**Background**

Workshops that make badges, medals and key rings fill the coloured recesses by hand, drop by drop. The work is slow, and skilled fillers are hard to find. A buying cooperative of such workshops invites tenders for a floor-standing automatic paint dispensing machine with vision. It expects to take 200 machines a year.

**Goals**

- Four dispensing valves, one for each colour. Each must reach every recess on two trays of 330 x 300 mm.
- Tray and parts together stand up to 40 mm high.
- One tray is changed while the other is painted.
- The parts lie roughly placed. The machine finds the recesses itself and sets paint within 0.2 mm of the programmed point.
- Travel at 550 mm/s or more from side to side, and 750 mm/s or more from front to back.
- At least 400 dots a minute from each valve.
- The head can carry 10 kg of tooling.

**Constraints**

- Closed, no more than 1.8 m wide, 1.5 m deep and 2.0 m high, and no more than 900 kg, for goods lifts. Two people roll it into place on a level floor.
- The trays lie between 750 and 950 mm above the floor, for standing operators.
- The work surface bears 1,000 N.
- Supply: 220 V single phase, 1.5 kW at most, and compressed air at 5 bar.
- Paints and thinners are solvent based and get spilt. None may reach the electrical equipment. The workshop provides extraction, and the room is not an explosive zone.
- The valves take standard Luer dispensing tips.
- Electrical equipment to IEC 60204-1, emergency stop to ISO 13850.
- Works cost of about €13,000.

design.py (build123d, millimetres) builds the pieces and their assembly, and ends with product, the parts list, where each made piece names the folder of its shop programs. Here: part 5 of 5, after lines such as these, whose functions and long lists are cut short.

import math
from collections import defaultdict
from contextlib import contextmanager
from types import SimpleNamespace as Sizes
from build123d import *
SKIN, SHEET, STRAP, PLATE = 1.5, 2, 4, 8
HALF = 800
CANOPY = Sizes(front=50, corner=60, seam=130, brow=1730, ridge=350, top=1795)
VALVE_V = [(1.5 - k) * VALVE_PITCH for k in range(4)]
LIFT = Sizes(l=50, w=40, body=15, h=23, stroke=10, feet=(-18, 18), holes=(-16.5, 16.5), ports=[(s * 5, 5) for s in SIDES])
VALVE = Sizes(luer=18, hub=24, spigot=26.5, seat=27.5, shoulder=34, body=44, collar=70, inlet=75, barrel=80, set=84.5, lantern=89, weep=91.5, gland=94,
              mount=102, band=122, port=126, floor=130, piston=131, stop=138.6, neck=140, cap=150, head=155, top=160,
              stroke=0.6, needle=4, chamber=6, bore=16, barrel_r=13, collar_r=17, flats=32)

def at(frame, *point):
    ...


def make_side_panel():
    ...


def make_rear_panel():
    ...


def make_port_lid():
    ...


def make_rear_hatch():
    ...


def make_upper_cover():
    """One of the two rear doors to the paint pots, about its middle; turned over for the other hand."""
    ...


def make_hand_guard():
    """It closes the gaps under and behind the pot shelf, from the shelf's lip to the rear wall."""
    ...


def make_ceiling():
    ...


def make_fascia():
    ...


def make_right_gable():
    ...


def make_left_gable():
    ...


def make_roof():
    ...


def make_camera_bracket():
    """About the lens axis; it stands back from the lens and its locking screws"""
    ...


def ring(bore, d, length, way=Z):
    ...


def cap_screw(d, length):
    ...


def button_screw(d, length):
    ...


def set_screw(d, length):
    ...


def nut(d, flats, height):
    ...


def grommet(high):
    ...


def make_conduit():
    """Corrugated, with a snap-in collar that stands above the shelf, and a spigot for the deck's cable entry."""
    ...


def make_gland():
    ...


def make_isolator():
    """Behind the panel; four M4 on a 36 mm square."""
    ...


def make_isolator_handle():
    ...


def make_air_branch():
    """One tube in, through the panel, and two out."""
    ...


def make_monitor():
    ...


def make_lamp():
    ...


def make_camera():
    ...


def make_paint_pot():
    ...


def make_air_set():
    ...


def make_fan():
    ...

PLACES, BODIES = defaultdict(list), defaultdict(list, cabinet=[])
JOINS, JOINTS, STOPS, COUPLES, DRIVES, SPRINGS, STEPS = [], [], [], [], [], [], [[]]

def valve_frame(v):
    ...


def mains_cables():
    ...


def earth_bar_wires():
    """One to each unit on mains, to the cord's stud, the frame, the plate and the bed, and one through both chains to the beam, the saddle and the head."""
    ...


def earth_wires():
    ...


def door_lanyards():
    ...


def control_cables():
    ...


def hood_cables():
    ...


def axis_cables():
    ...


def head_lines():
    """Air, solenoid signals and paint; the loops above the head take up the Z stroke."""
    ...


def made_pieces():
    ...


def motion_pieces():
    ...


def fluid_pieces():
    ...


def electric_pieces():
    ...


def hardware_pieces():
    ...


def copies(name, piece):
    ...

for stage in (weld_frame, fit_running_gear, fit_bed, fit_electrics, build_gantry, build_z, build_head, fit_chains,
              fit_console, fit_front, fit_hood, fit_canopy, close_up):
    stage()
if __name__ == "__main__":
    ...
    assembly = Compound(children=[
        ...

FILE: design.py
        *copies("Hand guard", make_hand_guard()),  # Hand guard
        *copies("Washer M6", ring(6.4, 12, 1.6)),  # Washer M6
        *copies("Conduit", make_conduit()),  # Conduit
        *copies("Cable tie", ring(31, 33.6, 5)),  # Cable tie
        *copies("Grommet", grommet(2)),  # Grommet
        *copies("Monitor", make_monitor()),  # Monitor
        *copies("Paint pot", make_paint_pot()),  # Paint pot
        *copies("Ceiling", make_ceiling()),  # Ceiling
        *copies("Fascia", make_fascia()),  # Fascia
        *copies("Left gable", make_left_gable()),  # Left gable
        *copies("Right gable", make_right_gable()),  # Right gable
        *copies("Lamp", make_lamp()),  # Lamp
        *copies("Camera bracket", make_camera_bracket()),  # Camera bracket
        *copies("Camera", make_camera()),  # Camera
        *copies("Roof", make_roof()),  # Roof
        *copies("Side panel", make_side_panel()),  # Side panel
        *copies("Fan", make_fan()),  # Fan
        *copies("Port lid", make_port_lid()),  # Port lid
        *copies("Upper cover", make_upper_cover()),  # Upper cover
        *copies("Rear hatch", make_rear_hatch()),  # Rear hatch
        *copies("Rear panel", make_rear_panel()),  # Rear panel
        *copies("Isolator", make_isolator()),  # Isolator
        *copies("Isolator handle", make_isolator_handle()),  # Isolator handle
        *copies("Gland", make_gland()),  # Gland
        *copies("Gland nut", nut(16, 22, 5)),  # Gland nut
        *copies("Air branch", make_air_branch()),  # Air branch
        *copies("Air set", make_air_set()),  # Air set
        *copies("Button screw M3x6", button_screw(3, 6)),  # Button screw M3x6
        *copies("Button screw M3x8", button_screw(3, 8)),  # Button screw M3x8
        *copies("Button screw M3x10", button_screw(3, 10)),  # Button screw M3x10
        *copies("Button screw M4x6", button_screw(4, 6)),  # Button screw M4x6
        *copies("Button screw M4x8", button_screw(4, 8)),  # Button screw M4x8
        *copies("Button screw M4x10", button_screw(4, 10)),  # Button screw M4x10
        *copies("Button screw M4x12", button_screw(4, 12)),  # Button screw M4x12
        *copies("Button screw M4x16", button_screw(4, 16)),  # Button screw M4x16
        *copies("Button screw M5x8", button_screw(5, 8)),  # Button screw M5x8
        *copies("Button screw M5x10", button_screw(5, 10)),  # Button screw M5x10
        *copies("Button screw M5x16", button_screw(5, 16)),  # Button screw M5x16
        *copies("Cap screw M3x8", cap_screw(3, 8)),  # Cap screw M3x8
        *copies("Cap screw M3x10", cap_screw(3, 10)),  # Cap screw M3x10
        *copies("Cap screw M3x12", cap_screw(3, 12)),  # Cap screw M3x12
        *copies("Cap screw M3x16", cap_screw(3, 16)),  # Cap screw M3x16
        *copies("Cap screw M4x8", cap_screw(4, 8)),  # Cap screw M4x8
        *copies("Cap screw M4x12", cap_screw(4, 12)),  # Cap screw M4x12
        *copies("Cap screw M4x16", cap_screw(4, 16)),  # Cap screw M4x16
        *copies("Cap screw M4x20", cap_screw(4, 20)),  # Cap screw M4x20
        *copies("Cap screw M4x25", cap_screw(4, 25)),  # Cap screw M4x25
        *copies("Cap screw M4x30", cap_screw(4, 30)),  # Cap screw M4x30
        *copies("Cap screw M4x35", cap_screw(4, 35)),  # Cap screw M4x35
        *copies("Cap screw M5x8", cap_screw(5, 8)),  # Cap screw M5x8
        *copies("Cap screw M5x12", cap_screw(5, 12)),  # Cap screw M5x12
        *copies("Cap screw M5x16", cap_screw(5, 16)),  # Cap screw M5x16
        *copies("Cap screw M5x20", cap_screw(5, 20)),  # Cap screw M5x20
        *copies("Cap screw M5x50", cap_screw(5, 50)),  # Cap screw M5x50
        *copies("Cap screw M6x16", cap_screw(6, 16)),  # Cap screw M6x16
        *copies("Cap screw M6x20", cap_screw(6, 20)),  # Cap screw M6x20
        *copies("Cap screw M6x25", cap_screw(6, 25)),  # Cap screw M6x25
        *copies("Cap screw M8x14", cap_screw(8, 14)),  # Cap screw M8x14
        *copies("Cap screw M8x35", cap_screw(8, 35)),  # Cap screw M8x35
        *copies("Cap screw M10x35", cap_screw(10, 35)),  # Cap screw M10x35
        *copies("Set screw M4x6", set_screw(4, 6)),  # Set screw M4x6
    ])

    product = {
        "name": "Four-valve vision paint dispenser",
        "yearly": 200,
        "pieces": made_pieces() | motion_pieces() | fluid_pieces() | electric_pieces() | hardware_pieces(),
        "bodies": dict(BODIES),
        "joins": JOINS,
        "joints": JOINTS,
        "stops": STOPS,
        "couples": COUPLES,
        "springs": SPRINGS,
        "drives": DRIVES,  # the two Y servos are geared together in the motion card
        "tools": [{"on": "Head plate-1", "at": list(valve_frame(0).position), "payload_kg": 10}],  # one point amid the four tips
        # Mains, 220 V 7 A: gland, isolator, breaker C10, filter; then, by 1.5 mm2 wires, the terminal block (computer, 24 V supply) and the contactor.
        # Earth, 1.5 mm2: the cord's core goes to a stud on the frame and on to the earth bar. From the bar a wire runs to each drive, the filter,
        #   the supply, the computer's terminal, the plate, the bed, and the beam, saddle and head. Panels, doors, console, hood and canopy have their own.
        # Drive rail, 220 V 6 A from the contactor: drives 1 to 4 feed left Y, right Y, X and Z, each by a 7 mm motor cable (three phases and
        #   earth, 0.75 mm2) and a 6 mm encoder cable. The Z cable has two more cores for the brake, which drive 4 releases.
        # 24 V 5 A from the current-limited supply: two fans 0.25 A, two lamps 1.7 A, stop relay 0.1 A, I/O board and sensors 0.3 A (fused at 1 A).
        #   Through the relay's instant contacts: the drives' quick stop inputs, the Z brake 0.3 A, and the board's rail for solenoids and pots 0.5 A.
        #   Through its two delayed contacts: both channels of each drive's safe torque off, and the contactor's coil 0.3 A.
        # I/O board: twelve sensors by four 4 mm cables, the console by two, eight solenoids by one 6 mm cable; the pots, the stop relay and the
        #   motion card by one each.
        # Stop, category 1: the mushroom's two contacts open the relay. The drives brake at peak torque (X in 10 mm, Y in 12), the Z brake closes,
        #   the needles shut, the lifts rise and the pots vent; 0.2 s later torque and mains go off. The sensors stay live. The card sees the stop
        #   on input 23, clears its outputs and waits for Start. The orange button resets the relay only if the contactor's mirror contact is shut.
        # Computer: a command cable to each drive, Ethernet with power to each camera (it sees 610 x 410), video with 12 V and USB to the touch
        #   monitor, and USB to the front socket, for job files and for the receiver of a cordless keyboard and mouse.
        # Air, 5 bar: shut-off valve, filter regulator and branch; then the solenoid bank, and the four pots, set from the screen to 0.5 to 2 bar.
        #   Paint runs in PTFE.
        # The lines are tied to the frame and to both ends of each chain; the ties and the plugs are not drawn
        "cables": mains_cables() + earth_bar_wires() + earth_wires() + control_cables() + hood_cables() + axis_cables() + head_lines() + door_lanyards(),
        # Every screw of the modules and the head, and each latch cam's, is set with medium threadlocker.
        "order": STEPS[0],
        "show": [
            {"move": {"x": -280, "y": -300, "lift 1": -LIFT.stroke}, "seconds": 0.9},
            {"move": {"z": -33}, "seconds": 0.3},
            {"move": {"needle 1": VALVE.stroke}, "seconds": 0.1},
            {"move": {"x": -120}, "seconds": 0.6},
            {"move": {"y": -200}, "seconds": 0.4},
            {"move": {"needle 1": 0, "lift 1": 0, "z": 10}, "seconds": 0.3},
            {"move": {"x": 280, "y": -80, "lift 4": -LIFT.stroke}, "seconds": 1.0},
            {"move": {"z": -33}, "seconds": 0.3},
            {"move": {"needle 4": VALVE.stroke}, "seconds": 0.1},
            {"move": {"y": -260}, "seconds": 0.6},
            {"move": {"x": 140}, "seconds": 0.5},
            {"move": {"needle 4": 0, "lift 4": 0, "z": 0}, "seconds": 0.3},
            {"move": {"x": 0, "y": 0}, "seconds": 0.8}],
        "carries": [{"on": ["Work plate-1", "Work plate-2"], "newtons": 1000}],
        "spec": {"size": [2 * HALF, None, CANOPY.top + SKIN], "volts": 220, "watts": 1500,
                 "grams": 750000,
                 "flows": [{"of": "paint", "bar": 2, "bore": 0.5, "open": {"needle 1": VALVE.stroke}, "shut": {"needle 1": 0},
                            "in": list(at(valve_frame(VALVE_V[0]), -8, 0, VALVE.inlet)), "out": list(at(valve_frame(VALVE_V[0]), 0, 0, VALVE.luer + 1))}]}}
